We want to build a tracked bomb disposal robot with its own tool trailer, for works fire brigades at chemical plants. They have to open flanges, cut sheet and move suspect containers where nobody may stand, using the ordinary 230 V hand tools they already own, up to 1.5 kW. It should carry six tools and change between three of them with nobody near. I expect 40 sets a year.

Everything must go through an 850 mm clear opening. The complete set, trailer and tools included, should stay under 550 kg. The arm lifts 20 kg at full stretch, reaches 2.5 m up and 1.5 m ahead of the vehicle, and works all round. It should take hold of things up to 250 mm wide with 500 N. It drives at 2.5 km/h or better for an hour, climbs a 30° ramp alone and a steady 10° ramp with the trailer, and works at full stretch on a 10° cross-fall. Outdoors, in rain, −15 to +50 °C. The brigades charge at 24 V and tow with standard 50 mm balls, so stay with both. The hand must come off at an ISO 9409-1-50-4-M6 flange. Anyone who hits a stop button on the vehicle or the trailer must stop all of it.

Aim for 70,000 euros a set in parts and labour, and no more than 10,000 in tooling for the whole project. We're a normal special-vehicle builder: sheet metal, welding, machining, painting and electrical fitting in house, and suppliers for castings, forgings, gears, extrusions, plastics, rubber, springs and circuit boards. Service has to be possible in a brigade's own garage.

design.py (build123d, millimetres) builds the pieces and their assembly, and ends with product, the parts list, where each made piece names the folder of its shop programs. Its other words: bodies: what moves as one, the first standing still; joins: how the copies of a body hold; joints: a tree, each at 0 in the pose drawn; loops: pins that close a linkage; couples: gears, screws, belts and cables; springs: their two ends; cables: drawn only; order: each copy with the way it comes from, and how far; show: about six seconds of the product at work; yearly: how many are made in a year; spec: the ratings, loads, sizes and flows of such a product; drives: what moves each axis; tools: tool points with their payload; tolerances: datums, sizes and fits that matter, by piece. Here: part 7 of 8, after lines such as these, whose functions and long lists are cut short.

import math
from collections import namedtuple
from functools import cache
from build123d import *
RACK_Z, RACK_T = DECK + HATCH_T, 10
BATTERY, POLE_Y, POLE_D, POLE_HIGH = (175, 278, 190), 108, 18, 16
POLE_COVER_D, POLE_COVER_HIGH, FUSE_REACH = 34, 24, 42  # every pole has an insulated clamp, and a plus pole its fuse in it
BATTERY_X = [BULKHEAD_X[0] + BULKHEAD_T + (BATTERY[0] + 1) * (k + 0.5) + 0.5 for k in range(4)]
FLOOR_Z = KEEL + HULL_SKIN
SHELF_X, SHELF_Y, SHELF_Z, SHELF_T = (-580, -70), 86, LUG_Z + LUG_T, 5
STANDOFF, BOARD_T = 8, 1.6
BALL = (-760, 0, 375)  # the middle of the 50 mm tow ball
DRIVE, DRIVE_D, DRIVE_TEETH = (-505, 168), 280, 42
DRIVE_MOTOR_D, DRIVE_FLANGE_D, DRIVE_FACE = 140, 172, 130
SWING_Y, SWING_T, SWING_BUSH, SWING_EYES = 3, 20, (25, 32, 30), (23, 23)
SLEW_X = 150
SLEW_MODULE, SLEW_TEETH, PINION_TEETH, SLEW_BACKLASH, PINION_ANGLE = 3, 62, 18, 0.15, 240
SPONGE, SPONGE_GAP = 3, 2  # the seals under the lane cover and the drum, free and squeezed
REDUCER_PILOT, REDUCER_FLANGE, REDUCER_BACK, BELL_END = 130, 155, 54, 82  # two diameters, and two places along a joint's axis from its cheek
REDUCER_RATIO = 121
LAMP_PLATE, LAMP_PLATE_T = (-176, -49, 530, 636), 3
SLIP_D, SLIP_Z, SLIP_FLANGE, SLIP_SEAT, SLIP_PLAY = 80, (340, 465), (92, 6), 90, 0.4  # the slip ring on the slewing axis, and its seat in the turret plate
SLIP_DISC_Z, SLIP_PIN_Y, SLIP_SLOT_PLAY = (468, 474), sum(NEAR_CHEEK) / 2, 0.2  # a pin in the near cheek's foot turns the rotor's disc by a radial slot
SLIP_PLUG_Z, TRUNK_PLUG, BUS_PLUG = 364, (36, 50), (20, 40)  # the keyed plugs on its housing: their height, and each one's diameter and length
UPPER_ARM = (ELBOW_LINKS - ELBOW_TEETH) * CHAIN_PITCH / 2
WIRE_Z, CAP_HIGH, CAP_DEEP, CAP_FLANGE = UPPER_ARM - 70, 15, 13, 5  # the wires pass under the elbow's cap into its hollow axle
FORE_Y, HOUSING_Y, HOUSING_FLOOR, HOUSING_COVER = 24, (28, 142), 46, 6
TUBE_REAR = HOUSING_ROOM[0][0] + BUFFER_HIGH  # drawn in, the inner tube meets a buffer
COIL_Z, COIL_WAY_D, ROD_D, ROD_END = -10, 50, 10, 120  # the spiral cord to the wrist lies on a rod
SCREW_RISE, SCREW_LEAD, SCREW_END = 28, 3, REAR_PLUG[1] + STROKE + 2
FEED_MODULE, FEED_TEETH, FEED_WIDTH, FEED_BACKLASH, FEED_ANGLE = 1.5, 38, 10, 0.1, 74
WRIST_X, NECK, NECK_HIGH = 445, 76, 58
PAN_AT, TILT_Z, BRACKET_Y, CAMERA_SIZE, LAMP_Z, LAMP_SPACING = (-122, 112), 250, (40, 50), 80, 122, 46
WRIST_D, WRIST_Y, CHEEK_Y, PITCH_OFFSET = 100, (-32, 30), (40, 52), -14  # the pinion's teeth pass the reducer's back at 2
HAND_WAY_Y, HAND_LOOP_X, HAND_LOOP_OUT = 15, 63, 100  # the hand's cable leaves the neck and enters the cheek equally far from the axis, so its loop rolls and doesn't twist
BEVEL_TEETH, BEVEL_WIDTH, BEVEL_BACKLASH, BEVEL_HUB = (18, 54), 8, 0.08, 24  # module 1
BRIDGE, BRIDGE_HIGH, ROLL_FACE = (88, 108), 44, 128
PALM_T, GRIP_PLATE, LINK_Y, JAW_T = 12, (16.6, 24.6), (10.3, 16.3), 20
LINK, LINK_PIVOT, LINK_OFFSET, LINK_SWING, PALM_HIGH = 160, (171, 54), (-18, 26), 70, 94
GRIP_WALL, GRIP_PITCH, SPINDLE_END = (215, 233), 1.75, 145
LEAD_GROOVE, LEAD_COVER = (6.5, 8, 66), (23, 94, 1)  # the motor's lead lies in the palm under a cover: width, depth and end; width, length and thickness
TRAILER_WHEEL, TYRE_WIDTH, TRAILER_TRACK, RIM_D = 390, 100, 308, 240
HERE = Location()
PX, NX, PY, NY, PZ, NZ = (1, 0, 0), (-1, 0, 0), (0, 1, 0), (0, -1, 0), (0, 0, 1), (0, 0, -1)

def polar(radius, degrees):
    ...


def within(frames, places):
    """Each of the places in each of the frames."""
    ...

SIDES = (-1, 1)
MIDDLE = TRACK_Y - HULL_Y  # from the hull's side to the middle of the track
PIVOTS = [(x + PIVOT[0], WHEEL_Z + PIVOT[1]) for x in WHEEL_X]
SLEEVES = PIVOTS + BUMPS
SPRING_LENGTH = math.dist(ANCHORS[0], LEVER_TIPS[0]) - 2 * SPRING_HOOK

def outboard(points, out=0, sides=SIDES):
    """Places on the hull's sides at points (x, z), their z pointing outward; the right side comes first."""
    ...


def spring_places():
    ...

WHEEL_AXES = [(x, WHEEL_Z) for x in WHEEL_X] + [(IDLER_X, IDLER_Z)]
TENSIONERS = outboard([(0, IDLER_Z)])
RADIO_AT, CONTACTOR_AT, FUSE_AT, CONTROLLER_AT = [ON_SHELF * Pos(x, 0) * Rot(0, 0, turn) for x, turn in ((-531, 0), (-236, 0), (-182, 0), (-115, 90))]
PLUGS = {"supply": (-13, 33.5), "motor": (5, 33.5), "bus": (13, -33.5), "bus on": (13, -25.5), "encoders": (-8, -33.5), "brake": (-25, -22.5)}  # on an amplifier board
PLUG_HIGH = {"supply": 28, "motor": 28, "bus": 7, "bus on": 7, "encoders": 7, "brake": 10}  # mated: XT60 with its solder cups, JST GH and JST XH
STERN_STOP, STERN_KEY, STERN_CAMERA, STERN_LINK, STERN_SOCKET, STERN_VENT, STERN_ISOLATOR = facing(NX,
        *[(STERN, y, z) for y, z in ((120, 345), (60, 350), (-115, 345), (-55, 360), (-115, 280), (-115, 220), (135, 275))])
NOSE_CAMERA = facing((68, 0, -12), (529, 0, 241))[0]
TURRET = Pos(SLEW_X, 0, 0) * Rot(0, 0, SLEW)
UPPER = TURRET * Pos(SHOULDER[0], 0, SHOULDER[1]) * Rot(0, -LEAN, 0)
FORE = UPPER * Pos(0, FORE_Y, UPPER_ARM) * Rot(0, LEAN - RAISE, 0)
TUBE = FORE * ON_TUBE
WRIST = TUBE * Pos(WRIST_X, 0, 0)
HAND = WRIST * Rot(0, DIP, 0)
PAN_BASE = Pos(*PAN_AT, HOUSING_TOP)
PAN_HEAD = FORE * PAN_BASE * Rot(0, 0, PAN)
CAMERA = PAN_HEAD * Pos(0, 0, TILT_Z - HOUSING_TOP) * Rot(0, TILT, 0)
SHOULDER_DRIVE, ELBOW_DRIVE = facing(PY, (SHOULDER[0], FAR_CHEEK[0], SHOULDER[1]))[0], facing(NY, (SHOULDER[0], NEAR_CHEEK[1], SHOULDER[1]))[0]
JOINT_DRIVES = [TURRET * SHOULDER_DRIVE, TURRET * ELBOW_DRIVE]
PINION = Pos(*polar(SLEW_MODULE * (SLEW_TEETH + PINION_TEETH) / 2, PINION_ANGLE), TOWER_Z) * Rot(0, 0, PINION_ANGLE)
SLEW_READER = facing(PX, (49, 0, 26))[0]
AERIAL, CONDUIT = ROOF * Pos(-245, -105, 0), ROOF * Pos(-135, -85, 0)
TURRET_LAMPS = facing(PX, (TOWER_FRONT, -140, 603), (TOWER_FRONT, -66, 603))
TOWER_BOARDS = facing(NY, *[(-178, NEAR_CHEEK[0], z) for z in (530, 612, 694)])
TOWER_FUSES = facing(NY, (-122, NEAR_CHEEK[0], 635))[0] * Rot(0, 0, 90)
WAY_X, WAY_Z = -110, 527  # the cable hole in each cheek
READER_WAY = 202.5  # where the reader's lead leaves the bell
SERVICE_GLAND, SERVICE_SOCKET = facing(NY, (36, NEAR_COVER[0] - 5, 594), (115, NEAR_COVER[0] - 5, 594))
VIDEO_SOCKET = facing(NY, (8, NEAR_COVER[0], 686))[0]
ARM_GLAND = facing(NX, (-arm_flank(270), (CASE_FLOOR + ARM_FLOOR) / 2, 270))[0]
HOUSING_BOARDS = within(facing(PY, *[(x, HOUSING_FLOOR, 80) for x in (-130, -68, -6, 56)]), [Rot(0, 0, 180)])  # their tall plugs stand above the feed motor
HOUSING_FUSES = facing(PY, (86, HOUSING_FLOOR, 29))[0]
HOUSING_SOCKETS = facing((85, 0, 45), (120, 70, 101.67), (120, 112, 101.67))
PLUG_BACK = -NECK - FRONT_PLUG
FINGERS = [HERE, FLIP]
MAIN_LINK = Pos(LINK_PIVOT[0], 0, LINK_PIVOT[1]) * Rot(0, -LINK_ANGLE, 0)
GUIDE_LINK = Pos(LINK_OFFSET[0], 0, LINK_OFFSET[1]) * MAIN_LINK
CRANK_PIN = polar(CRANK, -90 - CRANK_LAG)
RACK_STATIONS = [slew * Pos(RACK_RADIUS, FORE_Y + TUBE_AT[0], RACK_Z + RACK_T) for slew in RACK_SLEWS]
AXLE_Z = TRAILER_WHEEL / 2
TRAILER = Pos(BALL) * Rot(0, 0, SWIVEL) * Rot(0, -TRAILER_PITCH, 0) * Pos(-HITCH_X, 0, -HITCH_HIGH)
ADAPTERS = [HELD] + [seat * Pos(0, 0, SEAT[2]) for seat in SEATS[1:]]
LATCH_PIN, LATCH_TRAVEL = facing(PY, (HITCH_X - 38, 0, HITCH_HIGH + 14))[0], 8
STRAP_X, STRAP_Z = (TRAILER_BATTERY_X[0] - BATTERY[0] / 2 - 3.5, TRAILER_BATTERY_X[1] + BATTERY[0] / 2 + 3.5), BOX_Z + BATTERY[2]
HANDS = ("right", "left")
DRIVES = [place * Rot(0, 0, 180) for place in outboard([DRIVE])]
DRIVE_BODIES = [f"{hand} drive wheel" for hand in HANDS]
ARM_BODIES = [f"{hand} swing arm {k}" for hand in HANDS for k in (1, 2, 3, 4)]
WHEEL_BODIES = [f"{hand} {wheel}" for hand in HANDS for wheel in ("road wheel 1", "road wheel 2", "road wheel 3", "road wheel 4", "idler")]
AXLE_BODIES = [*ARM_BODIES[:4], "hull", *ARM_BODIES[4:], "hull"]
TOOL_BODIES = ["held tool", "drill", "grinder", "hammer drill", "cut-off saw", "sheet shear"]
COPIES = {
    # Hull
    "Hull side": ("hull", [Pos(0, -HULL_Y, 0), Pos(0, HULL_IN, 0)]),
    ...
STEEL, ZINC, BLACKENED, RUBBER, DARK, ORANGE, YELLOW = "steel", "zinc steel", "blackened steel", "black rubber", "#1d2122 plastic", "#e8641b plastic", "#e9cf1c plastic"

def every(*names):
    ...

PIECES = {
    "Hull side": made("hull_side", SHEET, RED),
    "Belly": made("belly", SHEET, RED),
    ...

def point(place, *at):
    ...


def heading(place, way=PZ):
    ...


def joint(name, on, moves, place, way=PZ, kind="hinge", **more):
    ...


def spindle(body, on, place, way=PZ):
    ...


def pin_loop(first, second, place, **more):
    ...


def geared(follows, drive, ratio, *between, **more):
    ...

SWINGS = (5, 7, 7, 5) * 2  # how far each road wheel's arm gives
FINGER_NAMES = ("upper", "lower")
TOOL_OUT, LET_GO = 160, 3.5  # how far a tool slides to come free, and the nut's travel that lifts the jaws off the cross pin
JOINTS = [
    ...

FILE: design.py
    *[joint(body, "hull", body, Pos(place.position), PY, range=[0, swing]) for body, swing,
      place in zip(ARM_BODIES, SWINGS, outboard(PIVOTS, SWING_Y + SWING_T / 2))],
    *[spindle(body, on, Pos(place.position), PY) for body, on, place in zip(WHEEL_BODIES, AXLE_BODIES, outboard(WHEEL_AXES, MIDDLE))],
    joint("hitch", "hull", "trailer", Pos(BALL), kind="ball", slack=True),  # no range is listed: it swivels until the drawbar meets a track, and tilts about 25 degrees
    joint("coupling latch", "trailer", "coupling latch", TRAILER * LATCH_PIN, NX, "slide", range=[0, LATCH_TRAVEL], holds_by=["Ball coupling-1", "Coupling latch-1"]),
    *[joint(f"lift {TOOL_BODIES[k]}", "hull" if k < len(RACK_STATIONS) else "trailer", TOOL_BODIES[k], ADAPTERS[k], PZ, "slide", range=[0, 60], comes_out=True,
            holds_by=[f"Seat magnet-{k + 1}", f"Keeper-{k + 1}"]) for k in range(1, len(ADAPTERS))],
    *[spindle(f"{hand} trailer wheel", "trailer", TRAILER * Pos(0, s * TRAILER_TRACK, AXLE_Z), PY) for hand, s in zip(HANDS, SIDES)],
]

LOOPS = [loop for finger, place in zip(FINGER_NAMES, within([HAND], FINGERS)) for loop in (
    pin_loop("gripper nut", f"{finger} main link", place * MAIN_LINK * Pos(CRANK_PIN[0], 0, CRANK_PIN[1]), type="slot", along=heading(place)),
    pin_loop(f"{finger} guide link", f"{finger} jaw", place * GUIDE_LINK * Pos(LINK, 0, 0)))]

COUPLES = [
    geared("slew pinion", "slew", SLEW_TEETH / PINION_TEETH, "Slew pinion-1", "Slew gear-1", planet=True),
    geared("shoulder rotor", "shoulder", -REDUCER_RATIO, "Reducer input-1", "Shoulder reducer output-1", unit=True),
    geared("elbow rotor", "elbow sleeve", -REDUCER_RATIO, "Reducer input-2", "Elbow reducer output-1", unit=True),  # its case is on the turret, so it turns with the shoulder too
    {"follows": "elbow sleeve", "drive": "elbow", "between": ["Elbow sleeve-1", "Elbow axle-1"], "belt": "Elbow chain-1", "ratio": 1},
    geared("lead screw", "telescope", -360 / SCREW_LEAD, "Lead screw-1", "Lead nut-1", unit=True),
    geared("feed rotor", "lead screw", -1, "Feed gear-2", "Feed gear-1"),
    geared("pitch input", "wrist pitch", -85, "Pitch reducer input-1", "Pitch reducer output-1", unit=True),
    geared("pitch rotor", "pitch input", -BEVEL_TEETH[1] / BEVEL_TEETH[0], "Bevel pinion-1", "Bevel wheel-1"),
    geared("roll rotor", "wrist roll", -160, "Wave generator-1", "Roll reducer output-1", unit=True),
    geared("gripper spindle", "grip", -360 / GRIP_PITCH, "Gripper spindle-1", "Gripper nut-1"),
    *[{"follows": f"{hand} idler", "drive": f"{hand} drive wheel", "between": [f"Road wheel-{5 * k}", f"Drive sprocket-{k}"], "belt": f"Track chain-{k}"} for k,
      hand in enumerate(HANDS, 1)],
]


def drive(name, fixed, moving, rated, peak, speed, **more):
    return {"joint": name, "by": [fixed, moving], "rated": rated, "peak": peak, "speed": speed, **more}


DRIVEN = [
    *[drive(f"{hand} drive wheel", f"Track drive-{k}", f"Track drive output-{k}", 110, 330, 384, brake=True) for k, hand in enumerate(HANDS, 1)],
    drive("slew", "Slew motor-1", "Slew motor shaft-1", 300, 360, 12, brake=True),
    drive("shoulder", "Shoulder motor-1", "Shoulder motor shaft-1", 847, 847, 8, brake=True),  # its clutch is set to 7 N m; this is before the reducer's losses
    drive("elbow", "Elbow motor-1", "Elbow motor shaft-1", 560, 720, 10, brake=True, **{"with": "shoulder"}),  # 7.5 N m
    drive("telescope", "Feed motor-1", "Feed motor shaft-1", 1200, 2000, 30, brake=True),
    drive("wrist pitch", "Pitch motor-1", "Pitch motor shaft-1", 150, 210, 15, brake=True),
    drive("wrist roll", "Roll stator-1", "Roll rotor-1", 40, 90, 60, brake=True),
    drive("grip", "Gripper motor-1", "Gripper spindle-1", 6400, 7000, 2.2),
    drive("pan", "Pan base-1", "Pan head-1", 4, 6, 45),
    drive("tilt", "Pan head-1", "Tilt hub-1", 4, 6, 30),
]

SPRINGS = [{"copy": copy, "from": ["hull", point(place)], "to": [body, point(place, 0, 0, SPRING_LENGTH)]}
           for copy, place, body in zip(every("Suspension spring"), spring_places(), COPIES["Bell crank"][0])]
SWING_ARMS = [f"{name}-{k + 2 * n}" for n in (0, 1) for name, k in (("Swing arm", 1), ("Bell crank", 1), ("Bell crank", 2), ("Swing arm", 2))]


# ---------------------------------------------------------------- Joins
def joined(how, firsts, seconds):
    """Pairs the copies in their order; the shorter list is dealt out evenly."""
    count = max(len(firsts), len(seconds))
    return [[firsts[k * len(firsts) // count], seconds[k * len(seconds) // count], how] for k in range(count)]


def join(how, first, *seconds):
    return [pair for second in seconds for pair in joined(how, every(first), every(second))]


STRAPPED = [("Wrench head", every("Wrench band")), ("Drill motor", every("Rear drill band", "Front drill band")), ("Grinder motor", every("Grinder band")),
            *[(tool, [f"Rear frame band-{k}", f"Front frame band-{k}"]) for k, tool in enumerate(("Hammer drill", "Cutoff saw", "Sheet shear"), 1)]]
STRINGERS = every("Right stringer", "Left stringer")
POLE_PAIRS = list(zip(every("Pole clamp"), ["Pole clamp-5", *every("Battery fuse"), "Pole clamp-6"]))
JOINS = [
    *join("weld", "Belly", "Hull side", "Bulkhead", "Battery guide", "Deck frame", "Nose"), *join("weld", "Hull side", "Nose", "Deck frame", "Battery lug", "Pivot boss"),
    *joined("weld", STRINGERS, every("Hull side")), *joined("weld", STRINGERS, every("Pivot boss")),
    *[[plate, bulkhead, "weld"] for plate in every("Hull side") + STRINGERS for bulkhead in every("Bulkhead")], *join("glue", "Battery buffer", "Shelf"),
    *join("rests", "Battery", "Belly"),  # between guides, lugs and bulkheads, with the play that their tolerance asks
    *[[clamp, battery, "clamp"] for battery, pair in zip(every("Battery"), POLE_PAIRS) for clamp in pair],
    *join("press", "Hull pin", "Hull side"), *joined("press", every("Bump ring"), every("Pivot sleeve")[4:8] + every("Pivot sleeve")[12:]),
    *joined("press", every("Pivot bush"), SWING_ARMS), *joined("press", every("Wheel axle"), SWING_ARMS), *join("press", "Lever pin", "Bell crank"),
    *join("press", "Idler axle", "Tension slide"),
    *join("press", "Road wheel", "Wheel hub", "Wheel cap"), *join("press", "Wheel hub", "Wheel bearing outer ring", "Wheel seal"),
    *join("overmould", "Track pad", "Track shoe"),
    *join("weld", "Far wall", "Far cheek"), *join("weld", "Near wall", "Near cheek"), *join("press", "Turret seal", "Turret collar"),
    *join("glue", "Lane seal", "Turret floor"), *join("glue", "Drum seal", "Far cover"),
    *join("press", "Slew clutch", "Slew encoder ring", "Slew pinion"), *join("press", "Slew bell", "Slew bush", "Slew bell dowel"),
    *join("press", "Collar dowel", "Turret collar"), *join("press", "Cheek dowel", "Turret floor"), *join("press", "Arm dowel", "Shoulder reducer output"),
    *join("press", "Arm plate dowel", "Upper arm"), *join("press", "Elbow dowel", "Elbow axle"), *join("press", "Slip ring pin", "Near cheek"),
    *join("press", "Joint clutch", "Joint encoder ring"),
    *joined("press", every("Elbow bearing outer ring"), ["Upper arm-1", "Arm plate-1", "Upper arm-1"]),
    *join("press", "Sleeve bearing outer ring", "Arm plate"), *join("press", "Sleeve bearing inner ring", "Elbow sleeve"),
    *joined("press", every("Elbow bearing inner ring"), ["Elbow sleeve-1", "Elbow axle-1", "Elbow axle-1"]),
    *join("press", "Elbow seal", "Upper arm"), *join("press", "Wire grommet", "Arm plate"),
    *join("glue", "Wiper", "Outer tube"), *join("glue", "Telescope buffer", "Elbow housing"), ["Feed gear-2", "Feed motor shaft-1", "press"],
    *join("press", "Bevel wheel", "Pitch reducer input"), *join("glue", "Pitch encoder ring", "Bevel wheel"),
    *join("press", "Bevel pinion", "Pitch clutch", "Pinion bearing inner ring"),
    *join("press", "Pinion sleeve", "Pinion bearing outer ring", "Wrist housing"),
    *join("press", "Wrist cover", "Wrist bearing inner ring"), *join("press", "Wrist bearing outer ring", "Idle cheek"),
    *join("glue", "Roll rotor", "Wave generator"), *join("press", "Slip ring", "Roll reducer output"), *join("press", "Palm pin", "Palm"), *join("press", "Link bush", "Gripper plate"),
    *join("press", "Jaw bush", "Jaw"), *join("glue", "Jaw pad", "Jaw"),
    *join("press", "Crank pin", "Main link"), *[pair for pin in ("Link pin", "Jaw pin") for k, name in enumerate(("Main link", "Guide link"))
                                                for pair in joined("press", every(pin)[k::2], every(name))],
    *join("weld", "Rack post", "Rack plate"), *joined("weld", every("Tool seat")[:3], every("Rack post")),
    *joined("weld", every("Tool seat")[3:], every("Tool stand")), *join("weld", "Tool stand", "Tool table"),
    *join("press", "Tool seat", "Seat pin", "Small seat pin"), *join("glue", "Seat magnet", "Tool seat"),
    *join("glue", "Tool adapter", "Keeper", "Contact insert"), *join("press", "Cross pin", "Tool adapter"),
    *[[clamp, held, "clamp"] for k, (tool, clamps) in enumerate(STRAPPED, 1) for clamp in clamps for held in (f"{tool}-1", f"Tool adapter-{k}")],
    *join("weld", "Trailer bed", "Trailer rail", "Cross rail", "Drawbar leg", "Axle hanger"), *join("weld", "Drawbar", "Drawbar leg"),
    *join("weld", "Axle hanger", "Trailer rail"),
    *joined("clamp", every("Trailer pole clamp", "Pole fuse"), every("Trailer battery")), *join("glue", "Lid gasket", "Box top"),
    *join("weld", "Box floor", "Right side", "Left side", "Box rear", "Box front"),
    *join("weld", "Box top", "Right side", "Left side", "Box rear", "Box front"),
    *join("glue", "Rating plate", "Right side"), *join("glue", "Box front", "Name plate", "Warning plate"), *join("press", "Side rivet", "Right side"),
    *join("press", "Hub cap", "Trailer rim"), *join("press", "Tail grommet", "Box rear"),
    *joined("press", every("Axle grommet"), every("Right side", "Left side")),
]


# ---------------------------------------------------------------- Order of assembly
# Every screw without a lock nut gets thread locker; the walls and covers of turret, arm and wrist, and the trailer's box, are bedded on
# flange sealant; gears, chains, screws and bushes are greased.
def fit(name, way=PZ, travel=60, only=slice(None), also=(), then=()):
    """One step for each way that the copies come from. way is in the piece's own frame, the parts named in also go in with it, and then is the rest of its way out."""
    steps = {}
    for k in range(len(COPIES[name][1]))[only]:
        steps.setdefault(tuple(heading(COPIES[name][1][k], way)), []).extend(every(part)[k] for part in (name, *also))
    return [{"put": put, "path": [[travel * v for v in way], *then]} if then else {"put": put, "from": list(way), "travel": travel} for way,
            put in steps.items()]


def screw(*names, only=slice(None), then=()):
    return [step for name in names for step in fit(name, PZ, int(PIECES[name]["bought"].split("x")[1]) + 2, only, then=then)]


def bearing(name, way, only=slice(None), travel=30):
    return [step for k in range(len(COPIES[f"{name} outer ring"][1]))[only] for step in fit(f"{name} outer ring", way, travel, nth(k), [f"{name} inner ring"])]


def unit(*copies, place=HERE, way=PZ, travel=100):
    """The parts of one bought unit."""
    return [{"put": list(copies), "from": heading(place, way), "travel": travel}]


def group(name, steps, place=HERE, way=PZ, travel=100, path=None):
    """Built on the bench, then put in as one."""
    move = {"path": moves(place, *path)} if path else {"from": heading(place, way), "travel": travel}
    return [{"group": name, "steps": steps}, {"put": [f"@{name}"], **move}]


def moves(place, *legs):
    return [[round(v, 3) for v in (place * Pos(leg)).position - place.position] for leg in legs]


def nth(k, count=1):
    """The kth lot of so many copies."""
    return slice(k * count, (k + 1) * count)


def each(count, steps):
    return [step for k in range(count) for step in steps(k)]


def wound(name):
    return [{"put": [copy], "in_place": "wound"} for copy in every(name)]


def boards(kind, only):
    lots = slice(4 * only.start, 4 * only.stop)
    return [*fit(f"{kind} standoff", PZ, 8, lots), *fit(f"{kind} board", PZ, 20, only), *screw(f"{kind} screw", only=lots)]


def fuse_block(k):
    return [*fit("Fuse block", PZ, 40, nth(k)), *screw("Fuse block screw", only=nth(k, 2))]


def joint_drive(k, name):
    return [*unit(f"Reducer case-{k + 1}", f"{name} reducer output-1", f"Reducer input-{k + 1}", place=JOINT_DRIVES[k]),
            *screw("Reducer screw", only=nth(k, 12)),
            *fit("Joint clutch", only=nth(k)), *fit("Joint encoder ring", only=nth(k), also=["Joint encoder reader"]), *screw("Reader screw", only=nth(k, 2)),
            *fit("Motor bell", only=nth(k)),
            *screw("Bell screw", only=nth(k, 4)), *unit(f"{name} motor-1", f"{name} motor shaft-1", place=JOINT_DRIVES[k]),
            *fit("Disc motor screw", PZ, 140, nth(k, 4))]


def swing_arm_group(k):
    name, number = SWING_ARMS[k].split("-")
    lever_pin = fit("Lever pin", only=nth(int(number) - 1)) if name == "Bell crank" else []
    return group(ARM_BODIES[k], [{"put": [SWING_ARMS[k]]}, *fit("Pivot bush", only=nth(k)), *fit("Wheel axle", only=nth(k)),
                                 *fit("Axle root screw", PZ, 40, nth(k + k // 4)), *lever_pin], COPIES["Pivot bush"][1][k])


def adapter_steps(k):
    return [*fit("Tool adapter", only=nth(k)), *fit("Keeper", NZ, 20, nth(k)), *fit("Contact insert", PZ, 100, nth(k)), *fit("Cross pin", PZ, 100, nth(k)),
            *fit("Tool cradle", only=nth(k, 2)), *screw("Tool screw", only=nth(k, 4))]


def strap_on(k, *parts):
    return [*unit(*every(*parts), place=ADAPTERS[k]), *[{"put": [clamp], "in_place": "wound"} for clamp in STRAPPED[k][1]]]


def tool_group(k, *parts):
    return group(f"tool {k + 1}", [*adapter_steps(k), *strap_on(k, *parts)], ADAPTERS[k], PZ, TOOL_OUT)


def tool_seats(k):
    return [step for name in ("Tool seat", "Seat pin", "Small seat pin", "Seat magnet") for step in fit(name, only=nth(k, 3))]


def finger_group(k):
    return group(f"{FINGER_NAMES[k]} finger", [
        *fit("Jaw", only=nth(k)), *fit("Jaw pad", NZ, 20, nth(k)), *fit("Jaw bush", only=nth(k, 2)), *fit("Jaw pin", only=nth(k, 2)),
        *fit("Main link", PY, 20, nth(2 * k)), *fit("Crank pin", NZ, 40, nth(k)), *fit("Main link", NY, 20, nth(2 * k + 1)),
        *fit("Guide link", PY, 20, nth(2 * k)), *fit("Guide link", NY, 20, nth(2 * k + 1)),
        *fit("Link pin", only=nth(k, 2)), *fit("Contact head", NY, only=nth(k)), *screw("Contact screw", only=nth(k, 2))], HAND * FINGERS[k])


def battery_steps():
    """Each gets its covered clamps, is lowered at the rear and is pushed forward under its lugs."""
    return [step for k, x in list(enumerate(BATTERY_X))[::-1] for step in group(
        f"battery {k + 1}", [*fit("Battery", only=nth(k)), *unit(*POLE_PAIRS[k], travel=30)], path=[(BATTERY_X[0] - x, 0, 0)] * (k > 0) + [(0, 0, 330)])]


HULL_ORDER = [
    {"put": ["Belly-1"]}, *fit("Battery guide"), *fit("Bulkhead"),
    *each(2, lambda k: group(f"{HANDS[k]} hull side", [*fit("Hull side", only=nth(k)), *fit("Pivot boss", NZ, 20, nth(k, len(SLEEVES))),
                                                      *unit(STRINGERS[k], way=(0, -SIDES[k], 0), travel=40)], way=(0, SIDES[k], 0), travel=60)),
    *fit("Battery lug", PZ, 130), *fit("Deck frame"), *fit("Nose", PX, 200),
    *fit("Hitch bracket", NX), *fit("Hitch plate", PX, 100, then=[[0, 0, 300]]), *screw("Hitch bolt"), *fit("Hitch nut", PZ, 20),
    *fit("Stop button", only=nth(0)), *fit("Stop button nut", PZ, 40, nth(0)), *fit("Drive camera"), *fit("Trailer socket", also=["Trailer plug"]),
    *fit("Key switch", only=nth(1)), *fit("Isolator", also=["Isolator knob"]), *fit("Panel nut", PZ, 40, nth(4)),
    *fit("Panel nut", PZ, 50, nth(5), then=[[0, -60, 0]]),
    *fit("Charge socket", only=nth(0)), *fit("Vent"), *fit("Drain plug", PZ, 20),
    *fit("Hull pin"), *fit("Pivot sleeve"), *fit("Bump ring"), *each(8, swing_arm_group), *fit("Pivot washer", PZ, 20), *fit("Pivot bolt", PZ, 70),
    *fit("Suspension spring", PX, 30, nth(1, 2)), *fit("Suspension spring", NX, 30, nth(0, 2)),
    *each(2, lambda k: group(f"{HANDS[k]} tensioner",
            [*fit("Tension block", only=nth(k)), *fit("Tension slide", NZ, 30, nth(k)), *fit("Idler axle", only=nth(k)),
             *fit("Axle root screw", PZ, 40, nth(5 * k + 4)),
             *fit("Tension nut", PZ, 12, nth(k, 2)), *screw("Tension screw", only=nth(k, 2))], TENSIONERS[k])),
    *screw("Tension block screw"), *fit("Roller axle"), *fit("Roller bolt washer", NZ), *fit("Roller bolt"), *fit("Return roller", PZ, 100),
    *fit("Roller washer"), *screw("Roller screw"),
    *each(10, lambda k: group(WHEEL_BODIES[k], [
        *fit("Road wheel", only=nth(k)), *fit("Wheel hub", NZ, 90, nth(k)), *screw("Wheel hub screw", only=nth(k, 3)), *bearing("Wheel bearing", NZ, nth(2 * k)),
        *fit("Wheel seal", NZ, 10, nth(k)), *bearing("Wheel bearing", PZ, nth(2 * k + 1), 45)], COPIES["Road wheel"][1][k], travel=110)),
    *fit("Axle washer"), *screw("Axle screw"), *each(10,
            lambda k: group(f"cap {k + 1}", [*fit("Wheel cap", only=nth(k)), *fit("Cap ring", PZ, 10, nth(k))], COPIES["Wheel cap"][1][k])),
    *fit("Track drive", PZ, 200, also=["Track drive output"]), *screw("Track drive screw"),
    *each(2, lambda k: group(DRIVE_BODIES[k], [*fit("Drive hub", only=nth(k)), *fit("Drive sprocket", NZ, only=nth(k)), *fit("Guide disc", NZ, only=nth(k)),
                                               *screw("Sprocket screw", only=nth(k, 6))], DRIVES[k])),
    *screw("Hub screw"), *wound("Track chain"), *fit("Track shoe", PZ, 20), *fit("Track pad", PZ, 20), *screw("Shoe screw"), *battery_steps(),
    *fit("Battery buffer", PZ, 140),
    *group("electronics shelf", [*fit("Shelf"), *fit("Track amplifier"), *fit("Main contactor"), *fit("Fuse holder"), *fit("Radio"), *screw("Unit screw"),
                                 *boards("Controller", nth(0))], travel=140),
    *screw("Shelf screw"), *fit("Hatch seal"), *fit("Turret plate seal"), *fit("Hatch"), *screw("Hatch screw"),
    *group("tool rack", [*fit("Rack plate"), *fit("Rack post"), *tool_seats(0), *fit("Corner buffer", PZ, 20, nth(0, 2))]), *screw("Rack screw"),
    *fit("Cable clip", only=nth(2)), *screw("Clip screw", only=nth(2)), *fit("Earth tag", only=nth(0)), *screw("Rack earth screw"),
]
UPPER_ARM_ORDER = [
    *fit("Arm dowel", PZ, 20),
    *group("arm case", [*fit("Upper arm"), *bearing("Elbow bearing", NZ, nth(2), 50), *fit("Elbow seal"), *fit("Arm plate dowel", PZ, 20), *screw("Oil screw"),
                        *fit("Arm fin", PX), *fit("Fin screw", PZ, 50), *fit("Cable gland", only=nth(0))], UPPER, NY),
    *screw("Arm screw"), *bearing("Elbow bearing", NZ, nth(0), 60),
    *group("chain drive", [*fit("Arm plate"), *fit("Wire grommet", NZ, 15), *bearing("Sleeve bearing", NZ), *bearing("Elbow bearing", NZ, nth(1)),
                           *fit("Elbow sleeve"), *fit("Elbow axle"), *wound("Elbow chain")], UPPER, NY),
    *screw("Arm plate screw"), *fit("Elbow cap", NY), *screw("Elbow cap screw"), *fit("Chain cover", PZ, 20), *screw("Chain cover screw"),
    *fit("Cable clip", only=nth(0, 2)), *screw("Clip screw", only=nth(0, 2)),
]
TURRET_ORDER = [
    *fit("Far cheek"), *fit("Far wall", PY), *joint_drive(0, "Shoulder"), *UPPER_ARM_ORDER, *fit("Turret floor", NZ), *fit("Lane seal", PZ, 10),
    *fit("Lane cover", PZ, SPONGE, then=moves(TURRET, (0, -130, 0))),
    *group("near tower", [*fit("Near cheek"), *fit("Near wall", NY), *joint_drive(1, "Elbow"), *boards("Amplifier", nth(0, 3)), *fuse_block(0),
                          *fit("Lamp plate", PX, 20), *fit("Work lamp"), *fit("Conduit gland"), *fit("Cable gland", only=slice(1, 3)), *fit("Aerial"), *screw("Aerial screw")], TURRET, NY),
    *fit("Cheek dowel", NZ, 40), *screw("Cheek screw", "Lane screw"), *fit("Slip ring pin", PZ, 40),
    *group("slew shaft", [*fit("Slew bell"), *fit("Slew bell dowel", PZ, 20), *fit("Slew clutch", NZ), *fit("Slew encoder ring", NZ), *fit("Slew bush", NZ),
                          *fit("Slew encoder reader")], TURRET, path=[(0, 0, 22), (0, -200, 0)]),
    *screw("Slew bell screw"), *fit("Slew pinion", NZ),
    *group("turntable", [*unit("Slewing ring inner-1", "Slewing ring outer-1"), *fit("Turret collar"), *fit("Collar dowel", PZ, 20), *screw("Outer ring screw"),
                         *fit("Slew gear"), *screw("Slew gear screw")], way=NZ),
    *screw("Collar screw"), *fit("Turret seal", NZ), *fit("Turret plate", NZ), *screw("Inner ring screw"),
    *fit("Slew slip ring", NZ, 100, also=["Slew slip ring rotor"]), *screw("Slip ring screw"),  # its rotor's leads go ahead of it, and its slot is turned to the pin
    *fit("Far cover", PY, 150), *screw("Far cover screw"), *fit("Drum seal", PZ, 150), *fit("Shoulder drum", PZ, 150), *screw("Drum screw"),
]
MOUNTING_ORDER = [
    *group("turret", TURRET_ORDER), *screw("Turret plate screw"),  # still without its motor, the turret is turned by hand until each screw lies open
    *fit("Corner buffer", PZ, 20, nth(2)), *fit("Slew motor", PZ, 38, also=["Slew motor shaft"], then=moves(TURRET, (0, -200, 0))),
    *each(4, lambda k: screw("Slew motor screw", only=nth(k), then=moves(TURRET, (32 * (k == 2), 0, 100), (0, -200, 0)))), *fit("Near cover", NY), *screw("Near cover screw"), *fit("Video socket"),
    *fit("Service cover", NY), *screw("Service screw"), *fit("Service gland"), *fit("Service socket"),
]
WRIST_ORDER = [
    *fit("Front plug"), *fit("Pitch motor", NZ, also=["Pitch motor shaft"]), *fit("Pitch motor screw", PZ, 40),
    *group("wrist housing", [
        *fit("Wrist housing"),
        *group("pinion", [*fit("Pinion sleeve"), *bearing("Pinion bearing", NZ, nth(0)), *bearing("Pinion bearing", PZ, nth(1)), *fit("Bevel pinion"),
                          *fit("Pitch clutch", NZ)], WRIST, NX, 60)], WRIST, PX, 60),
    *screw("Neck screw"),
    *group("pitch reducer", [*unit("Pitch reducer case-1", "Pitch reducer output-1", "Pitch reducer input-1"), *fit("Pitch encoder reader", NY, 20),
                             *screw("Pitch reader screw")], WRIST, PY),
    *screw("Pitch reducer screw"), *group("bevel wheel", [*fit("Bevel wheel"), *fit("Pitch encoder ring", PZ, 10)], WRIST, NY, 40),
    *fit("Wrist cover", NY), *screw("Wrist cover screw"), *fit("Wrist socket", PZ, 20, also=["Wrist plug"]),
]
FOREARM_ORDER = [
    *fit("Elbow dowel", PZ, 20), *fit("Elbow housing", PY), *screw("Elbow screw"), *boards("Amplifier", slice(3, 7)), *fuse_block(1), *fit("Tool socket"),
    *group("outer tube", [*fit("Outer tube"), *fit("Guide bush", PX, 150)], TUBE, PX), *screw("Tube screw"),
    *group("feed drive", [*fit("Feed bracket"), *fit("Feed motor", also=["Feed motor shaft"]), *screw("Feed motor screw"), *fit("Feed gear", NZ, 20, nth(1))],
           FORE, PY), *screw("Feed bracket screw"),
    *fit("Pan base", also=["Pan head", "Tilt hub"]), *screw("Pan screw"), *bearing("Screw bearing", NZ),
    *fit("Screw spacer", PZ, 8, then=moves(FORE, (0, 100, 0))),
    *fit("Feed gear", (*polar(-1, FEED_ANGLE), 0), 10, nth(0), then=moves(FORE, (0, 100, 0))),
    *fit("Cord rod", PY, 80), *screw("Cord rod screw"), *fit("Telescope buffer", PZ, 30, then=moves(FORE, (0, 60, 0))),
    *group("telescope", [
        *fit("Inner tube"),
        *group("nut plug", [*fit("Rear plug"), *unit("Lead screw-1", "Lead nut-1", place=TUBE, way=NX, travel=430), *screw("Lead nut screw")], TUBE, NX, 520),
        *fit("Wiper", PX, 20), *group("wrist joint", WRIST_ORDER, TUBE, PX, 230), *screw("Plug screw")], TUBE, PX, 600),
    *fit("Lead screw nut", PZ, 15), *fit("Feed cap", NZ), *screw("Feed cap screw"), *fit("Guide key", NZ), *screw("Key screw"),
    *fit("Saddle"), *screw("Saddle screw"), *fit("Cable clip", only=nth(3)), *screw("Clip screw", only=nth(3)),
    *fit("Gripper camera"), *screw("Gripper camera screw"),
    *fit("Housing cover", PY), *screw("Housing screw"),
    *fit("Camera bracket", PY), *screw("Camera hub screw"), *fit("Zoom camera", PY), *screw("Camera screw"),
    *unit(*every("Lamp head", "Lamp lens", "Microphone"), place=CAMERA), *screw("Lamp screw"),
]
HAND_ORDER = [
    *fit("Drive cheek", PY), *screw("Pitch output screw"), *fit("Cheek gland", PZ, 20),
    *group("roll drive", [*fit("Wrist bridge"), *fit("Roll reducer case", PX, also=["Roll reducer output", "Wave generator"]), *screw("Roll reducer screw"),
                          *fit("Roll stator", NX, also=["Roll rotor"]), *fit("Roll motor screw", PZ, 45), *fit("Slip ring")], HAND, NY, 130),
    *group("idle cheek", [*fit("Idle cheek"), *bearing("Wrist bearing", NZ)], HAND, NY), *screw("Bridge screw"),
    *group("palm", [*fit("Palm"), *fit("Palm pin", PZ, 20)], HAND, PX, 60), *screw("Palm screw"), *fit("Lead cover", PX, 20), *screw("Lead cover screw"),
    *group("gripper", [
        *fit("Gripper wall"), *fit("Gripper motor", PX, 110, also=["Gripper spindle"]), *screw("Gripper motor screw"), *fit("Gripper nut", NX),
        *finger_group(0), *group("first adapter", adapter_steps(0), HAND, NZ), *finger_group(1),  # the fingers are set on an adapter
        *each(2, lambda k: group(f"gripper side {k + 1}", [*fit("Gripper plate", only=nth(k)), *fit("Link bush", only=nth(k, 4))], HAND * FINGERS[k], PY)),
        *screw("Gripper wall screw")], HAND, PX),
    *screw("Gripper plate screw"),
]
TRAILER_ORDER = [
    *fit("Trailer bed"), *fit("Trailer rail", NY), *fit("Cross rail", PY), *fit("Axle hanger", PY),
    *each(2, lambda k: unit(f"Drawbar leg-{k + 1}", place=TRAILER)), *fit("Drawbar", PY),
    *group("box", [*fit("Box floor"), *fit("Right side", NY), *fit("Left side", PY), *fit("Box rear", NX), *fit("Box front", PX), *fit("Box top", PZ),
                   *fit("Rating plate"), *fit("Name plate"), *fit("Warning plate"), *fit("Side rivet"),
                   *fit("Main switch", also=["Main switch knob"]), *fit("Key switch", only=nth(0)), *fit("Stop plate"), *fit("Stop button", only=nth(1)), *fit("Charge socket", only=nth(1)),
                   *fit("Stop button nut", PZ, 45, nth(1), then=moves(TRAILER, (-200, 0, 0)))], TRAILER, path=[(0, 0, 130), (-200, 0, 0), (0, 0, 300)]),
    *fit("Trailer gland", PZ, 40), *fit("Cord socket", PZ, 40, also=["Cord plug"]), *fit("Panel nut", PZ, 260, nth(0, 4)),
    *fit("Earth tag", PZ, 20, nth(1), then=moves(TRAILER, (-100, 0, 0))),
    *screw("Bed earth screw", then=moves(TRAILER, (-100, 0, 0))), *screw("Box screw", only=nth(0, 2), then=moves(TRAILER, (100, 0, 0))),
    *screw("Box screw", only=nth(1, 2), then=moves(TRAILER, (-220, 0, 0))),
    *fit("Axle grommet", PZ, 10), *fit("Trailer axle"), *fit("Trailer axle washer", NZ), *fit("Trailer axle bolt"),
    *fit("Trailer rim", PZ, 100, also=["Trailer tyre"]), *fit("Hub washer"),
    *screw("Trailer hub screw"), *fit("Hub cap", PZ, 30), *screw("Bed bolt"),
    *fit("Tail grommet", PZ, 10), *unit(*every("Tail box", "Tail lamp"), place=TRAILER, way=NX), *fit("Tail box screw"),
    *fit("Filter fan", PZ, 70), *fit("Outlet filter"), *screw("Vent screw", then=moves(TRAILER, (100, 0, 0))),
    *group("inverter", fit("Inverter"), TRAILER, path=[(0, 0, 12), (-200, 0, 0), (0, 0, 480)]),
    *fit("Inverter screw", PZ, 300, then=moves(TRAILER, (-220, 0, 0))),
    *fit("Trailer battery", PZ, 10, nth(1), then=moves(TRAILER, (-100, 0, 0), (0, 0, 480))), *fit("Trailer battery", PZ, 480, nth(0)),
    *fit("Battery strap", PZ, 210, then=moves(TRAILER, (-60, 0, 0), (0, 0, 280))), *screw("Strap screw", only=nth(0)),
    *fit("Strap screw", PZ, 230, nth(1), then=moves(TRAILER, (-100, 0, 0))), *fit("Bed nut", PZ, 20),
    *fit("Trailer pole clamp", PZ, 300), *fit("Pole fuse", PZ, 300), *fit("Lid gasket"), *fit("Lid spacer"), *fit("Trailer lid"), *screw("Lid screw"),
    *group("tool table", [*fit("Tool table"), *fit("Tool stand"), *tool_seats(1), *fit("Table socket")], TRAILER), *screw("Table screw"),
    *fit("Ball coupling", also=["Coupling latch"]), *screw("Coupling bolt"), *fit("Coupling nut", PZ, 20),
    {**fit("Tow ball", NZ)[0], "aside": {"Coupling latch-1": moves(TRAILER, (-LATCH_TRAVEL, 0, 0))[0]}},
]
ORDER = [
    *HULL_ORDER, *MOUNTING_ORDER, *FOREARM_ORDER, *HAND_ORDER, *strap_on(0, "Wrench motor", "Wrench grip", "Wrench head", "Wrench socket"),
    *group("trailer", TRAILER_ORDER), *fit("Tow ball nut", PZ, 40),
    *tool_group(1, "Drill motor", "Drill head"), *tool_group(2, "Grinder motor", "Grinder switch box"), *tool_group(3, "Hammer drill"),
    *tool_group(4, "Cutoff saw", "Cutoff guard"), *tool_group(5, "Sheet shear"),
]

# ---------------------------------------------------------------- Cables
CORD_D, COIL_RADIUS, COIL_PITCH = 11, 9, 16


def spots_of(legs):
    """Each leg is a body, a frame and points in it."""
    return [(body, Vector(point(frame, *at))) for body, frame, *points in legs for at in points]


def through(d, finish, marks):
    return {"d": d, "finish": finish, "through": [[body, [round(v, 2) for v in at], [round(v, 4) for v in way.normalized()]] for body, at, way in marks]}


def cable(d, finish, *legs):
    """The cable passes each point on a smooth line."""
    spots = spots_of(legs)
    ways = [(b - a).normalized() for (_, a), (_, b) in zip(spots, spots[1:])]
    return through(d, finish, [(*spot, before + after) for spot, before, after in zip(spots, ways[:1] + ways, ways + ways[-1:])])


def laid(d, finish, *legs, radius=0):
    """The cable is tied down straight from corner to corner, and rounds each on three diameters or more."""
    spots, radius = spots_of(legs), radius or 3 * d
    ways = [(b - a).normalized() for (_, a), (_, b) in zip(spots, spots[1:])]
    marks = [(*spots[0], ways[0])]
    for (body, corner), before, after in zip(spots[1:], ways, ways[1:]):
        half = math.radians(before.get_angle(after)) / 2
        reach = max(radius * math.tan(half), d)
        middle = corner + (after - before).normalized() * reach * math.tan(half / 2)
        marks += [(body, corner - before * reach, before), (body, middle, before + after), (body, corner + after * reach, after)]
    marks.append((*spots[-1], ways[-1]))
    return through(d, finish, marks[:1] + [mark for last, mark in zip(marks, marks[1:]) if (mark[1] - last[1]).length > 0.5])


def coiled(*legs, d=CORD_D, radius=COIL_RADIUS, pitch=COIL_PITCH, finish=YELLOW, on_rod=False):
    """A spiral cord, wound round the smooth line through the points; on a rod, it begins beside that line."""
    spots = spots_of(legs)
    line, out, turns = Edge.make_spline([at for _, at in spots]), Vector(PZ), []
    count = round(4 * line.length / pitch)
    for k in range(count + 1):
        middle, way = line @ (k / count), line % (k / count)
        out = way.cross(out).normalized()
        turns.append((min(spots, key=lambda spot: (spot[1] - middle).length)[0], HERE, tuple(middle + out * (radius if 0 < k < count else 0))))
    return cable(d, finish, *turns[on_rod:])


def link_lead(body, frame, xs, s, z):
    """Joins the clamps of two neighbouring batteries in series, outboard of their poles."""
    edge = POLE_Y + POLE_COVER_D / 2
    return laid(10, MINUS, (body, frame, *[(x, s * y, z) for x, y in ((xs[0], edge), (xs[0], edge + 31), (xs[1], edge + 31), (xs[1], edge))]))


def plug(board, name, out=0):
    """The mouth of a socket, or a point so far above its mated plug: a lead runs straight until it has left the plug."""
    return point(board, *PLUGS[name], STANDOFF + BOARD_T + (PLUG_HIGH[name] + out if out else min(PLUG_HIGH[name], 10)))


def jumpers(body, frame, boards, high):
    """The bus from each amplifier board on to the next, and each brake's cores into its encoder lead."""
    pairs = [(a, "bus on", b, "bus", 4, high) for a, b in zip(boards, boards[1:])] + [(a, "brake", a, "encoders", 3, 13) for a in boards]
    return [laid(d, SIGNAL, (body, frame, plug(a, first), plug(a, first, rise + PLUG_HIGH[second] - PLUG_HIGH[first]), plug(b, second, rise), plug(b, second)))
            for a, first, b, second, d, rise in pairs]


def round_axis(drive, angle, *spots):
    """Points (radius, z) beside a joint's drive."""
    return [point(drive, *polar(radius, angle), z) for radius, z in spots]


SLEW_BOARD, SHOULDER_BOARD, ELBOW_BOARD = TOWER_BOARDS
*WRIST_BOARDS, FEED_BOARD = HOUSING_BOARDS
PLUS, MINUS, SIGNAL, EARTH, TOOL_CORD = "red rubber", RUBBER, "grey plastic", "green rubber", YELLOW
CLAMP_Z, UNIT_Z, CORD_Z = FLOOR_Z + BATTERY[2] + POLE_COVER_HIGH, SHELF_Z + SHELF_T, RACK_Z + RACK_T + 17.5
FUSE_STUDS, TRAILER_CLAMP_Z = (BATTERY_X[1] + FUSE_REACH, BATTERY_X[2] - FUSE_REACH), STRAP_Z + POLE_COVER_HIGH
CONDUIT_LOOP = [point(CONDUIT, 0, 0, 45), (-73, -80, 864), (-85, -72, 883), (-101, -59, 896), (-146, -14, 909), (-171, 48, 944), (-215, 102, 976),
                (-236, 148, 967), (-243, 178, 931), (-234, 181, 883), (-215, 153, 847), (-189, 99, 840),
                (-173, 72, 851)]  # the slack for the shoulder's whole range lies on the arm's far side
PITCH_END = WRIST_X + PLUG_BACK - 175
LEAD_X = ROLL_FACE + PALM_T - LEAD_GROOVE[1] / 2
WRIST_COIL = [(TUBE_REAR - 5, 0, COIL_Z - 17), (PITCH_END - 20, 0, COIL_Z)]
FUSE_TOP, TRACK_TOP = UNIT_Z + 35, UNIT_Z + 60

FUSE_WAYS, MINUS_BAR = FUSE_AT.position.X - 4, FUSE_AT.position.X + 14  # the x of their terminals
TRUNK_START, WRIST_JOINT = (-100, -20, 364), (-140, 58, 28)  # where single cores gather into a sheath
FUSE_BLOCK_Y, XT60_Y = point(HOUSING_FUSES, 0, 0, 30)[1], HOUSING_FLOOR + STANDOFF + BOARD_T + PLUG_HIGH["supply"]
SOCKETS = {name: point(CONTROLLER_AT, x, y, 18) for name, x,
           y in (("supply", -38, 31), ("stop", -14, 32), ("contactor", 2, 32), ("trailer", 32, 32), ("bus", 42, -4), ("radio", -24, -32),
                 ("cameras", -39, -32))}

# Rails, drivers and their cables
#   24 V, 130 Ah from four batteries, in two strings of two. Every pole is covered, and each string has a
#     100 A fuse on its plus pole. From there the plus goes through the isolator in the stern to the fuse holder; all returns meet on its minus bar.
#   150 A fuse and contactor: the track amplifiers (120 A peak each, 25 mm2 leads), which feed the track motors and their brakes and read their encoders.
#   60 A fuse, fed back from the contactor: the plus core of the arm's trunk (2 x 10 mm2, with CAN beside it), whose minus core starts on the bar. It runs
#     to the slew's slip ring, whose two 80 A circuits pass it on to the turret's fuse block and that block's common return. From there each amplifier
#     board (24 A, XT60 plugs) has its own lead of 2 x 4 mm2: slew 7 A on a 10 A fuse, elbow 12 A on 20 A, shoulder 17 A on 25 A.
#     That slip ring's 2 A circuits pass CAN, the lamps, the cameras' 12 V, video and sound, and its coaxial circuit the aerial.
#   25 A fuse in that block: 2 x 4 mm2 through the upper arm and the elbow's axle to the forearm's fuse block, with 10 A for the telescope (7 A) and
#     7.5 A each for pitch (5 A), roll (4 A) and gripper (5 A). A spiral cord in the telescope takes the last three on. A 3 A fuse there feeds the
#     pan head and, through it, the lamp head (1.3 A). CAN runs from board to board, with 120 ohm in the controller and in the pan head.
#   The hand's cable has 18 cores, two for each pole of a motor: it leaves the wrist's neck through a connector and loops round the pitch joint outside.
#     The roll's slip ring passes the gripper motor on its two 8 A circuits, and that motor's encoder on the others.
#   Each board switches its joint's brake and reads its encoders at 3.3 V. Slew, shoulder, elbow and pitch have a slipping clutch, and so an absolute
#     ring behind it; telescope, roll and gripper have none, and an absolute encoder on the motor. The pan head has its own driver.
#   24 V, 5 A fuse and the key switch, before the contactor: the controller board, which makes 12 V 2 A for radio and cameras and 3.3 V, and switches
#     the lamps. 25 A fuse: the charging socket.
#   The stop loop runs from the board through the vehicle's stop button, and then through the stern's socket and the trailer's stop button, back to the
#     board; it feeds the contactor's coil and the inverter's enable. Either button stops all drives and the tool, and the brakes close. A plug that is
#     pulled does the same; without the trailer the socket's cap closes the loop.
#   230 V 2000 W from the trailer's inverter, on its own 24 V batteries behind a 125 A fuse and the main switch: the yellow cord, along the deck, through
#     the near tower and along the arm to the contact head. It is live only while an adapter closes the pilot contact. Its earth core is bonded to the
#     trailer's bed and the vehicle's rack; with the cord on, the controller keeps the slew and the roll within half a turn.
#   The tail box's charger feeds the trailer's batteries through a 15 A fuse on their pole, and the inverter its sockets and the filter fan (24 V 5 W).
#     The 24 V charging socket on the box's top feeds them through a 25 A fuse on the same pole.
#   The aerial's coaxial lead and the cores of lamps and cameras run in the trunk and are not drawn one by one
CABLES = [
    *[link_lead("hull", HERE, BATTERY_X[k:], -1, CLAMP_Z - 6) for k in (0, 2)],
    cable(10, PLUS, ("hull", HERE, (FUSE_STUDS[1] - 13, POLE_Y, CLAMP_Z - 10), (FUSE_STUDS[0] + 13, POLE_Y, CLAMP_Z - 10))),
    laid(12, PLUS, ("hull", HERE, (FUSE_STUDS[0], POLE_Y, CLAMP_Z), (FUSE_STUDS[0], POLE_Y, 340), (-170, 160, 340), (-470, 160, 340), (-535, 142, 275),
                    point(STERN_ISOLATOR, 7, 0, -40))),
    laid(12, PLUS, ("hull", HERE, point(STERN_ISOLATOR, -7, 0, -40), (-535, 128, 275), (-480, 128, 314), (-193, 128, 314), (-193, 60, 314))),
    laid(10, MINUS, ("hull", HERE, (BATTERY_X[0], POLE_Y, CLAMP_Z), (BATTERY_X[0], POLE_Y, 335), (-225, 108, 360), (MINUS_BAR, 52, 360), (MINUS_BAR, 52, FUSE_TOP))),
    laid(10, MINUS, ("hull", HERE, (BATTERY_X[3], POLE_Y, CLAMP_Z), (BATTERY_X[3], POLE_Y, 335), (-20, 92, 335), (-105, 92, 314), (MINUS_BAR, 92, 314),
                     (MINUS_BAR, 60, 314))),
    laid(10, PLUS, ("hull", HERE, (-193, -60, 314), (-193, -92, 314), (-248, -92, 345), (-248, -45, 345))),  # from the 150 A fuse to the contactor
    *[laid(10, PLUS, ("hull", HERE, (-248, 45, z), (-248, 96, z), (x, 96, z), (x, 65, z))) for x, z in ((-335, 322), (-400, 345))],
    *[laid(10, MINUS, ("hull", HERE, (MINUS_BAR, y, FUSE_TOP), (MINUS_BAR, y, 385), (x, y, 385), (x, y, TRACK_TOP))) for x, y in ((-321, 28), (-410, 40))],
    laid(7, PLUS, ("hull", HERE, (-208, 14, 352), (FUSE_WAYS, 14, 352), (FUSE_WAYS, 14, FUSE_TOP))),  # from the contactor to the 60 A fuse
    *[laid(7, finish, ("hull", HERE, (x, y, FUSE_TOP), (x, y, TRUNK_START[2]), TRUNK_START)) for finish, x, y in ((PLUS, FUSE_WAYS, -14), (MINUS, MINUS_BAR, -26))],
    *[laid(12, MINUS, ("hull", HERE, (x, s * 65, 325), (x, s * 108, 325), (DRIVE[0], s * 108, 325), (DRIVE[0], s * 108, DRIVE[1] + DRIVE_MOTOR_D / 2)))
      for x, s in ((-355, -1), (-425, 1))],
    laid(4, PLUS, ("hull", HERE, (FUSE_WAYS, 36, FUSE_TOP), (FUSE_WAYS, 36, 370), (-290, 66, 370), (-540, 66, 370), (-570, 64, 350), point(STERN_KEY, 4, 0, -14))),
    laid(4, PLUS, ("hull", HERE, point(STERN_KEY, -4, 0, -14), (-570, 56, 350), (-540, 58, 376), (-290, 58, 376), (SOCKETS["supply"][0], SOCKETS["supply"][1], 376),
                   SOCKETS["supply"])),
    laid(4, MINUS, ("hull", HERE, (MINUS_BAR, -52, FUSE_TOP), (MINUS_BAR, -52, 342), (SOCKETS["supply"][0], SOCKETS["supply"][1], 342), SOCKETS["supply"])),
    laid(8, MINUS, ("hull", HERE, point(STERN_SOCKET, 0, 0, -12), (-565, -115, 280), (-525, -134, 312), (MINUS_BAR - 5, -134, 312), (MINUS_BAR - 5, -60, 312))),
    laid(5, SIGNAL, ("hull", HERE, SOCKETS["contactor"], (SOCKETS["contactor"][0], SOCKETS["contactor"][1], 345), (-208, 0, 345))),
    cable(5, SIGNAL, ("hull", HERE, SOCKETS["radio"], (-110, -60, 350), (-300, -76, 385), (-470, -60, 370), point(RADIO_AT, 20, -40, 45))),
    *[cable(5, SIGNAL, ("hull", HERE, SOCKETS["bus"], (-135, 10, 362), (-230, -55, 382), (x, -55, TRACK_TOP))) for x in (-295, -400)],
    cable(5, SIGNAL, ("hull", HERE, SOCKETS["stop"], (-160, 60, 355), (-230, 125, 352), (-450, 135, 352), point(STERN_STOP, 0, 0, -40))),
    cable(5, SIGNAL, ("hull", HERE, SOCKETS["cameras"], (-110, -90, 345), (-250, -130, 348), (-450, -135, 350), point(STERN_CAMERA, 0, 0, -12))),
    cable(5, SIGNAL, ("hull", HERE, SOCKETS["cameras"], (-40, -50, 340), (SLEW_X, -SLIP_D / 2 - 15, 328), (300, -40, 320), (420, 0, 290), point(NOSE_CAMERA, 0, 0, -12))),
    cable(7, SIGNAL, ("hull", HERE, SOCKETS["trailer"], (-165, 10, 385), (-260, -45, 392), (-480, -52, 380), point(STERN_LINK, 0, 0, -40),
                      point(STERN_LINK, 0, 0, -12))),
    # Trunk and bus end on each side of the slew's slip ring; their bows in the hull let them be plugged in while the turret hangs over the deck
    laid(14, MINUS, ("hull", HERE, TRUNK_START), ("hull", Pos(SLEW_X, -SLIP_D / 2 - TRUNK_PLUG[1], SLIP_PLUG_Z), (-90, -45, 0), (0, -45, 0), (0, 0, 0))),
    laid(4, SIGNAL, ("hull", HERE, SOCKETS["bus"], (*SOCKETS["bus"][:2], 345)),
         ("hull", Pos(SLEW_X, SLIP_D / 2 + BUS_PLUG[1], SLIP_PLUG_Z), (-160, -40, 0), (-90, 45, 0), (0, 45, 0), (0, 0, 0)), radius=24),
    laid(14, MINUS, ("turret", TURRET, (0, 0, SLIP_DISC_Z[1]), (0, 0, WAY_Z), (WAY_X - 4, 0, WAY_Z), (WAY_X - 10, -119, WAY_Z), point(TOWER_FUSES, -21, 0, 74),
                     point(TOWER_FUSES, -21, 0, 30))),
    cable(4, SIGNAL, ("turret", TURRET, (0, 12, SLIP_DISC_Z[1]), (0, 12, 488), (-18, 12, 516), (-60, 12, 530), (-104, -6, WAY_Z + 10), (WAY_X, -42, WAY_Z + 11),
                      (-124, -68, 532), (-150, -78, 505), plug(SLEW_BOARD, "bus"))),
    *[laid(8, MINUS, ("turret", TURRET, point(TOWER_FUSES, x, 5, 30), point(TOWER_FUSES, x, 5, 78), plug(board, "supply", 40), plug(board, "supply")))
      for x, board in zip((-9, 0, 9), TOWER_BOARDS)],
    *[laid(5, MINUS, ("forearm", FORE, (x, FUSE_BLOCK_Y, 29), (x, XT60_Y + out, 29), (x, XT60_Y + out, 88), plug(board, "supply", out), plug(board, "supply")))
      for x, out, board in zip((65, 72, 79, 86), (16, 22, 28, 34), HOUSING_BOARDS)],
    *jumpers("turret", TURRET, TOWER_BOARDS, 28), *jumpers("forearm", FORE, HOUSING_BOARDS[::-1], 13),
    *[lead for name, d, out in (("motor", 7, 27), ("encoders", 5, 34)) for lead in (
        laid(d, MINUS, ("turret", TURRET, plug(SLEW_BOARD, name), plug(SLEW_BOARD, name, out), (-135, -108, 545 + 3 * d), (-96, -104, 545 + 6 * d))),
        laid(d, MINUS, ("turret", TURRET, plug(ELBOW_BOARD, name), plug(ELBOW_BOARD, name, out), (-125, -150, 690), (-20, -160, 680 + 5 * d),
                        (23, -150, 680 + 5 * d))),
        laid(d, MINUS, ("turret", TURRET, plug(SHOULDER_BOARD, name), plug(SHOULDER_BOARD, name, out), (-150, -94 - d, 550), (WAY_X + 8, -80, WAY_Z - d),
                        (WAY_X + 8, 112, WAY_Z - d), (-30, 116, 680), *round_axis(SHOULDER_DRIVE, 140 + 5 * d, (67, 46), (64, BELL_END)))))],
    laid(4, SIGNAL, ("turret", TURRET, plug(SLEW_BOARD, "encoders"), plug(SLEW_BOARD, "encoders", 30), (-140, -160, 505), (-108, -174, 505),
                     point(PINION * SLEW_READER, 0, 0, 14))),
    laid(4, SIGNAL, ("turret", TURRET, plug(ELBOW_BOARD, "encoders"), plug(ELBOW_BOARD, "encoders", 30), (-130, -92, 692), (-60, -57, 690), (-10, -70, 680),
                     *round_axis(ELBOW_DRIVE, READER_WAY, (72, 66), (42, 66)), point(ELBOW_DRIVE, -37, -11, 66))),
    laid(4, SIGNAL, ("turret", TURRET, plug(SHOULDER_BOARD, "encoders"), plug(SHOULDER_BOARD, "encoders", 30), (-140, -92, 530), (WAY_X - 3, -70, WAY_Z - 12),
                     (WAY_X - 3, 112, WAY_Z - 12), (-20, 112, 735), *round_axis(SHOULDER_DRIVE, READER_WAY, (70, 42), (70, 66), (42, 66)),
                     point(SHOULDER_DRIVE, -37, -11, 66))),
    cable(5, MINUS, ("turret", TURRET, plug(SHOULDER_BOARD, "bus"), plug(SHOULDER_BOARD, "bus", 30), (-110, -160, 590), (0, -164, 594),
                     point(SERVICE_GLAND, 0, 0, -12), point(SERVICE_GLAND, 0, 0, 20), (44, -218, 560), (85, -220, 528), (118, -220, 560),
                     point(SERVICE_SOCKET, 0, 0, 24))),
    cable(4, SIGNAL, ("turret", TURRET, point(AERIAL, 0, 0, -30), (-110, -160, 710), (-20, -166, 700), point(VIDEO_SOCKET, 0, 0, -8))),
    cable(5, SIGNAL, ("turret", TURRET, (-157, -55, 712), (-157, -95, 725), point(AERIAL, 0, 0, -30), point(AERIAL))),
    *[cable(4, SIGNAL, ("turret", TURRET, (-157, -55, 548), (-150, -95, 552), (-135, -130, 565), (-95, -156, 572), (-30, -158, 582), (40, -152, 592), (110, lamp.position.Y, 603),
                        point(lamp, 0, 0, LAMP_PLATE_T - 12))) for lamp in TURRET_LAMPS],
    laid(4, SIGNAL, ("turret", TURRET, plug(ELBOW_BOARD, "bus on"), plug(ELBOW_BOARD, "bus on", 30), (-108, -103, 722))),
    cable(12, MINUS, ("turret", TURRET, point(TOWER_FUSES, 21, 0, 30), (-122, -100, 662), (-118, -112, 688), (-108, -103, 722), (-86, -90, 739), point(CONDUIT, -9, 0, -33),
                      point(CONDUIT, 0, 0, -14), point(CONDUIT, 0, 0, 30), *CONDUIT_LOOP),
          ("upper arm", UPPER, point(ARM_GLAND, 0, 0, 35), point(ARM_GLAND, 0, 0, -18), (0, 44, 330), (0, 30, 440), (0, 12, 540), (0, 6, WIRE_Z - 80))),
    *[laid(4, finish, ("upper arm", UPPER, (x, 6, WIRE_Z - 80), (x, 6, WIRE_Z), (x, -31, WIRE_Z), (x, -31, UPPER_ARM)), ("forearm", FORE, (x, 56, 0), *end))
      for x, finish, end in ((-4, PLUS, [(25, 64, 33), point(HOUSING_FUSES, -31, -4, 18)]), (0, MINUS, [(25, 64, 25), point(HOUSING_FUSES, -31, 4, 18)]),
                             (4, SIGNAL, [(16, 60, 28), (26, 76, 36), plug(FEED_BOARD, "bus", 13), plug(FEED_BOARD, "bus")]))],
    cable(20, MINUS, ("turret", TURRET, *CONDUIT_LOOP), ("upper arm", UPPER, point(ARM_GLAND, 0, 0, 35))),  # its conduit
    laid(5, MINUS, ("forearm", FORE, plug(FEED_BOARD, "motor"), plug(FEED_BOARD, "motor", 18), (36, 104, 80.5))),
    laid(4, MINUS, ("forearm", FORE, plug(FEED_BOARD, "encoders"), plug(FEED_BOARD, "encoders", 28), (45, 104, 50))),
    *[laid(5, MINUS, ("forearm", FORE, plug(board, "motor"), plug(board, "motor", 16), (x + 31, XT60_Y + 16, 92), (x + 31, 68, 92), (x + 31, 68, 26),
                      WRIST_JOINT)) for board in WRIST_BOARDS for x in [board.position.X]],
    *[laid(4, MINUS, ("forearm", FORE, plug(board, "encoders"), plug(board, "encoders", 13), (board.position.X + 8, 75.6, 19), WRIST_JOINT)) for board in WRIST_BOARDS],
    laid(4, SIGNAL, ("forearm", FORE, plug(WRIST_BOARDS[0], "bus on"), plug(WRIST_BOARDS[0], "bus on", 12), (-130, 75, 88), (*PAN_AT, 92), point(PAN_BASE, 4.2, 0, 14))),
    laid(4, MINUS, ("forearm", FORE, (93, FUSE_BLOCK_Y, 29), (93, XT60_Y + 40, 29), (85, XT60_Y + 40, 104), point(PAN_BASE, -3, 3, -26),
                    point(PAN_BASE, -3, 3, 14))),  # the pan head's 24 V and return
    cable(4, MINUS, ("pan head", PAN_HEAD, (-42, -20, 100), (-65, -20, 150)), ("camera", CAMERA, (-70, 10, 90), (-20, 25, 125), (66, 50, 132))),
    cable(6, MINUS, ("forearm", FORE, (56, 62, 60), (85, 75, 70), point(HOUSING_SOCKETS[0], 0, 0, -15), point(HOUSING_SOCKETS[0], 0, 0, 40), (200, 88, 100),
                     (232, 92, 98))),
    cable(11, MINUS, ("forearm", FORE, WRIST_JOINT, (-161, 54, 14), (-167.5, 54, -14), (-167.5, 65, -43)),
          ("forearm", TUBE, WRIST_COIL[0])),
    # 2.5 m of spiral cord lie on the rod and stretch with the telescope's stroke
    coiled(("forearm", TUBE, (WRIST_COIL[0][0] - 3, 0, COIL_Z)), ("inner tube", TUBE, WRIST_COIL[1]), d=11, radius=17, pitch=12, finish=MINUS, on_rod=True),
    cable(6, MINUS, ("inner tube", TUBE, WRIST_COIL[1], (PITCH_END, PITCH_OFFSET, COIL_Z / 2))),
    laid(9, MINUS, ("inner tube", TUBE, WRIST_COIL[1], (PITCH_END + 8, HAND_WAY_Y + 2, COIL_Z), (PITCH_END + 110, HAND_WAY_Y, -1.5)),
         ("inner tube", WRIST, (-NECK - 2, HAND_WAY_Y, -1.5), (-HAND_LOOP_X, HAND_WAY_Y + 4, 0))),  # its cores fan out to the socket's pins
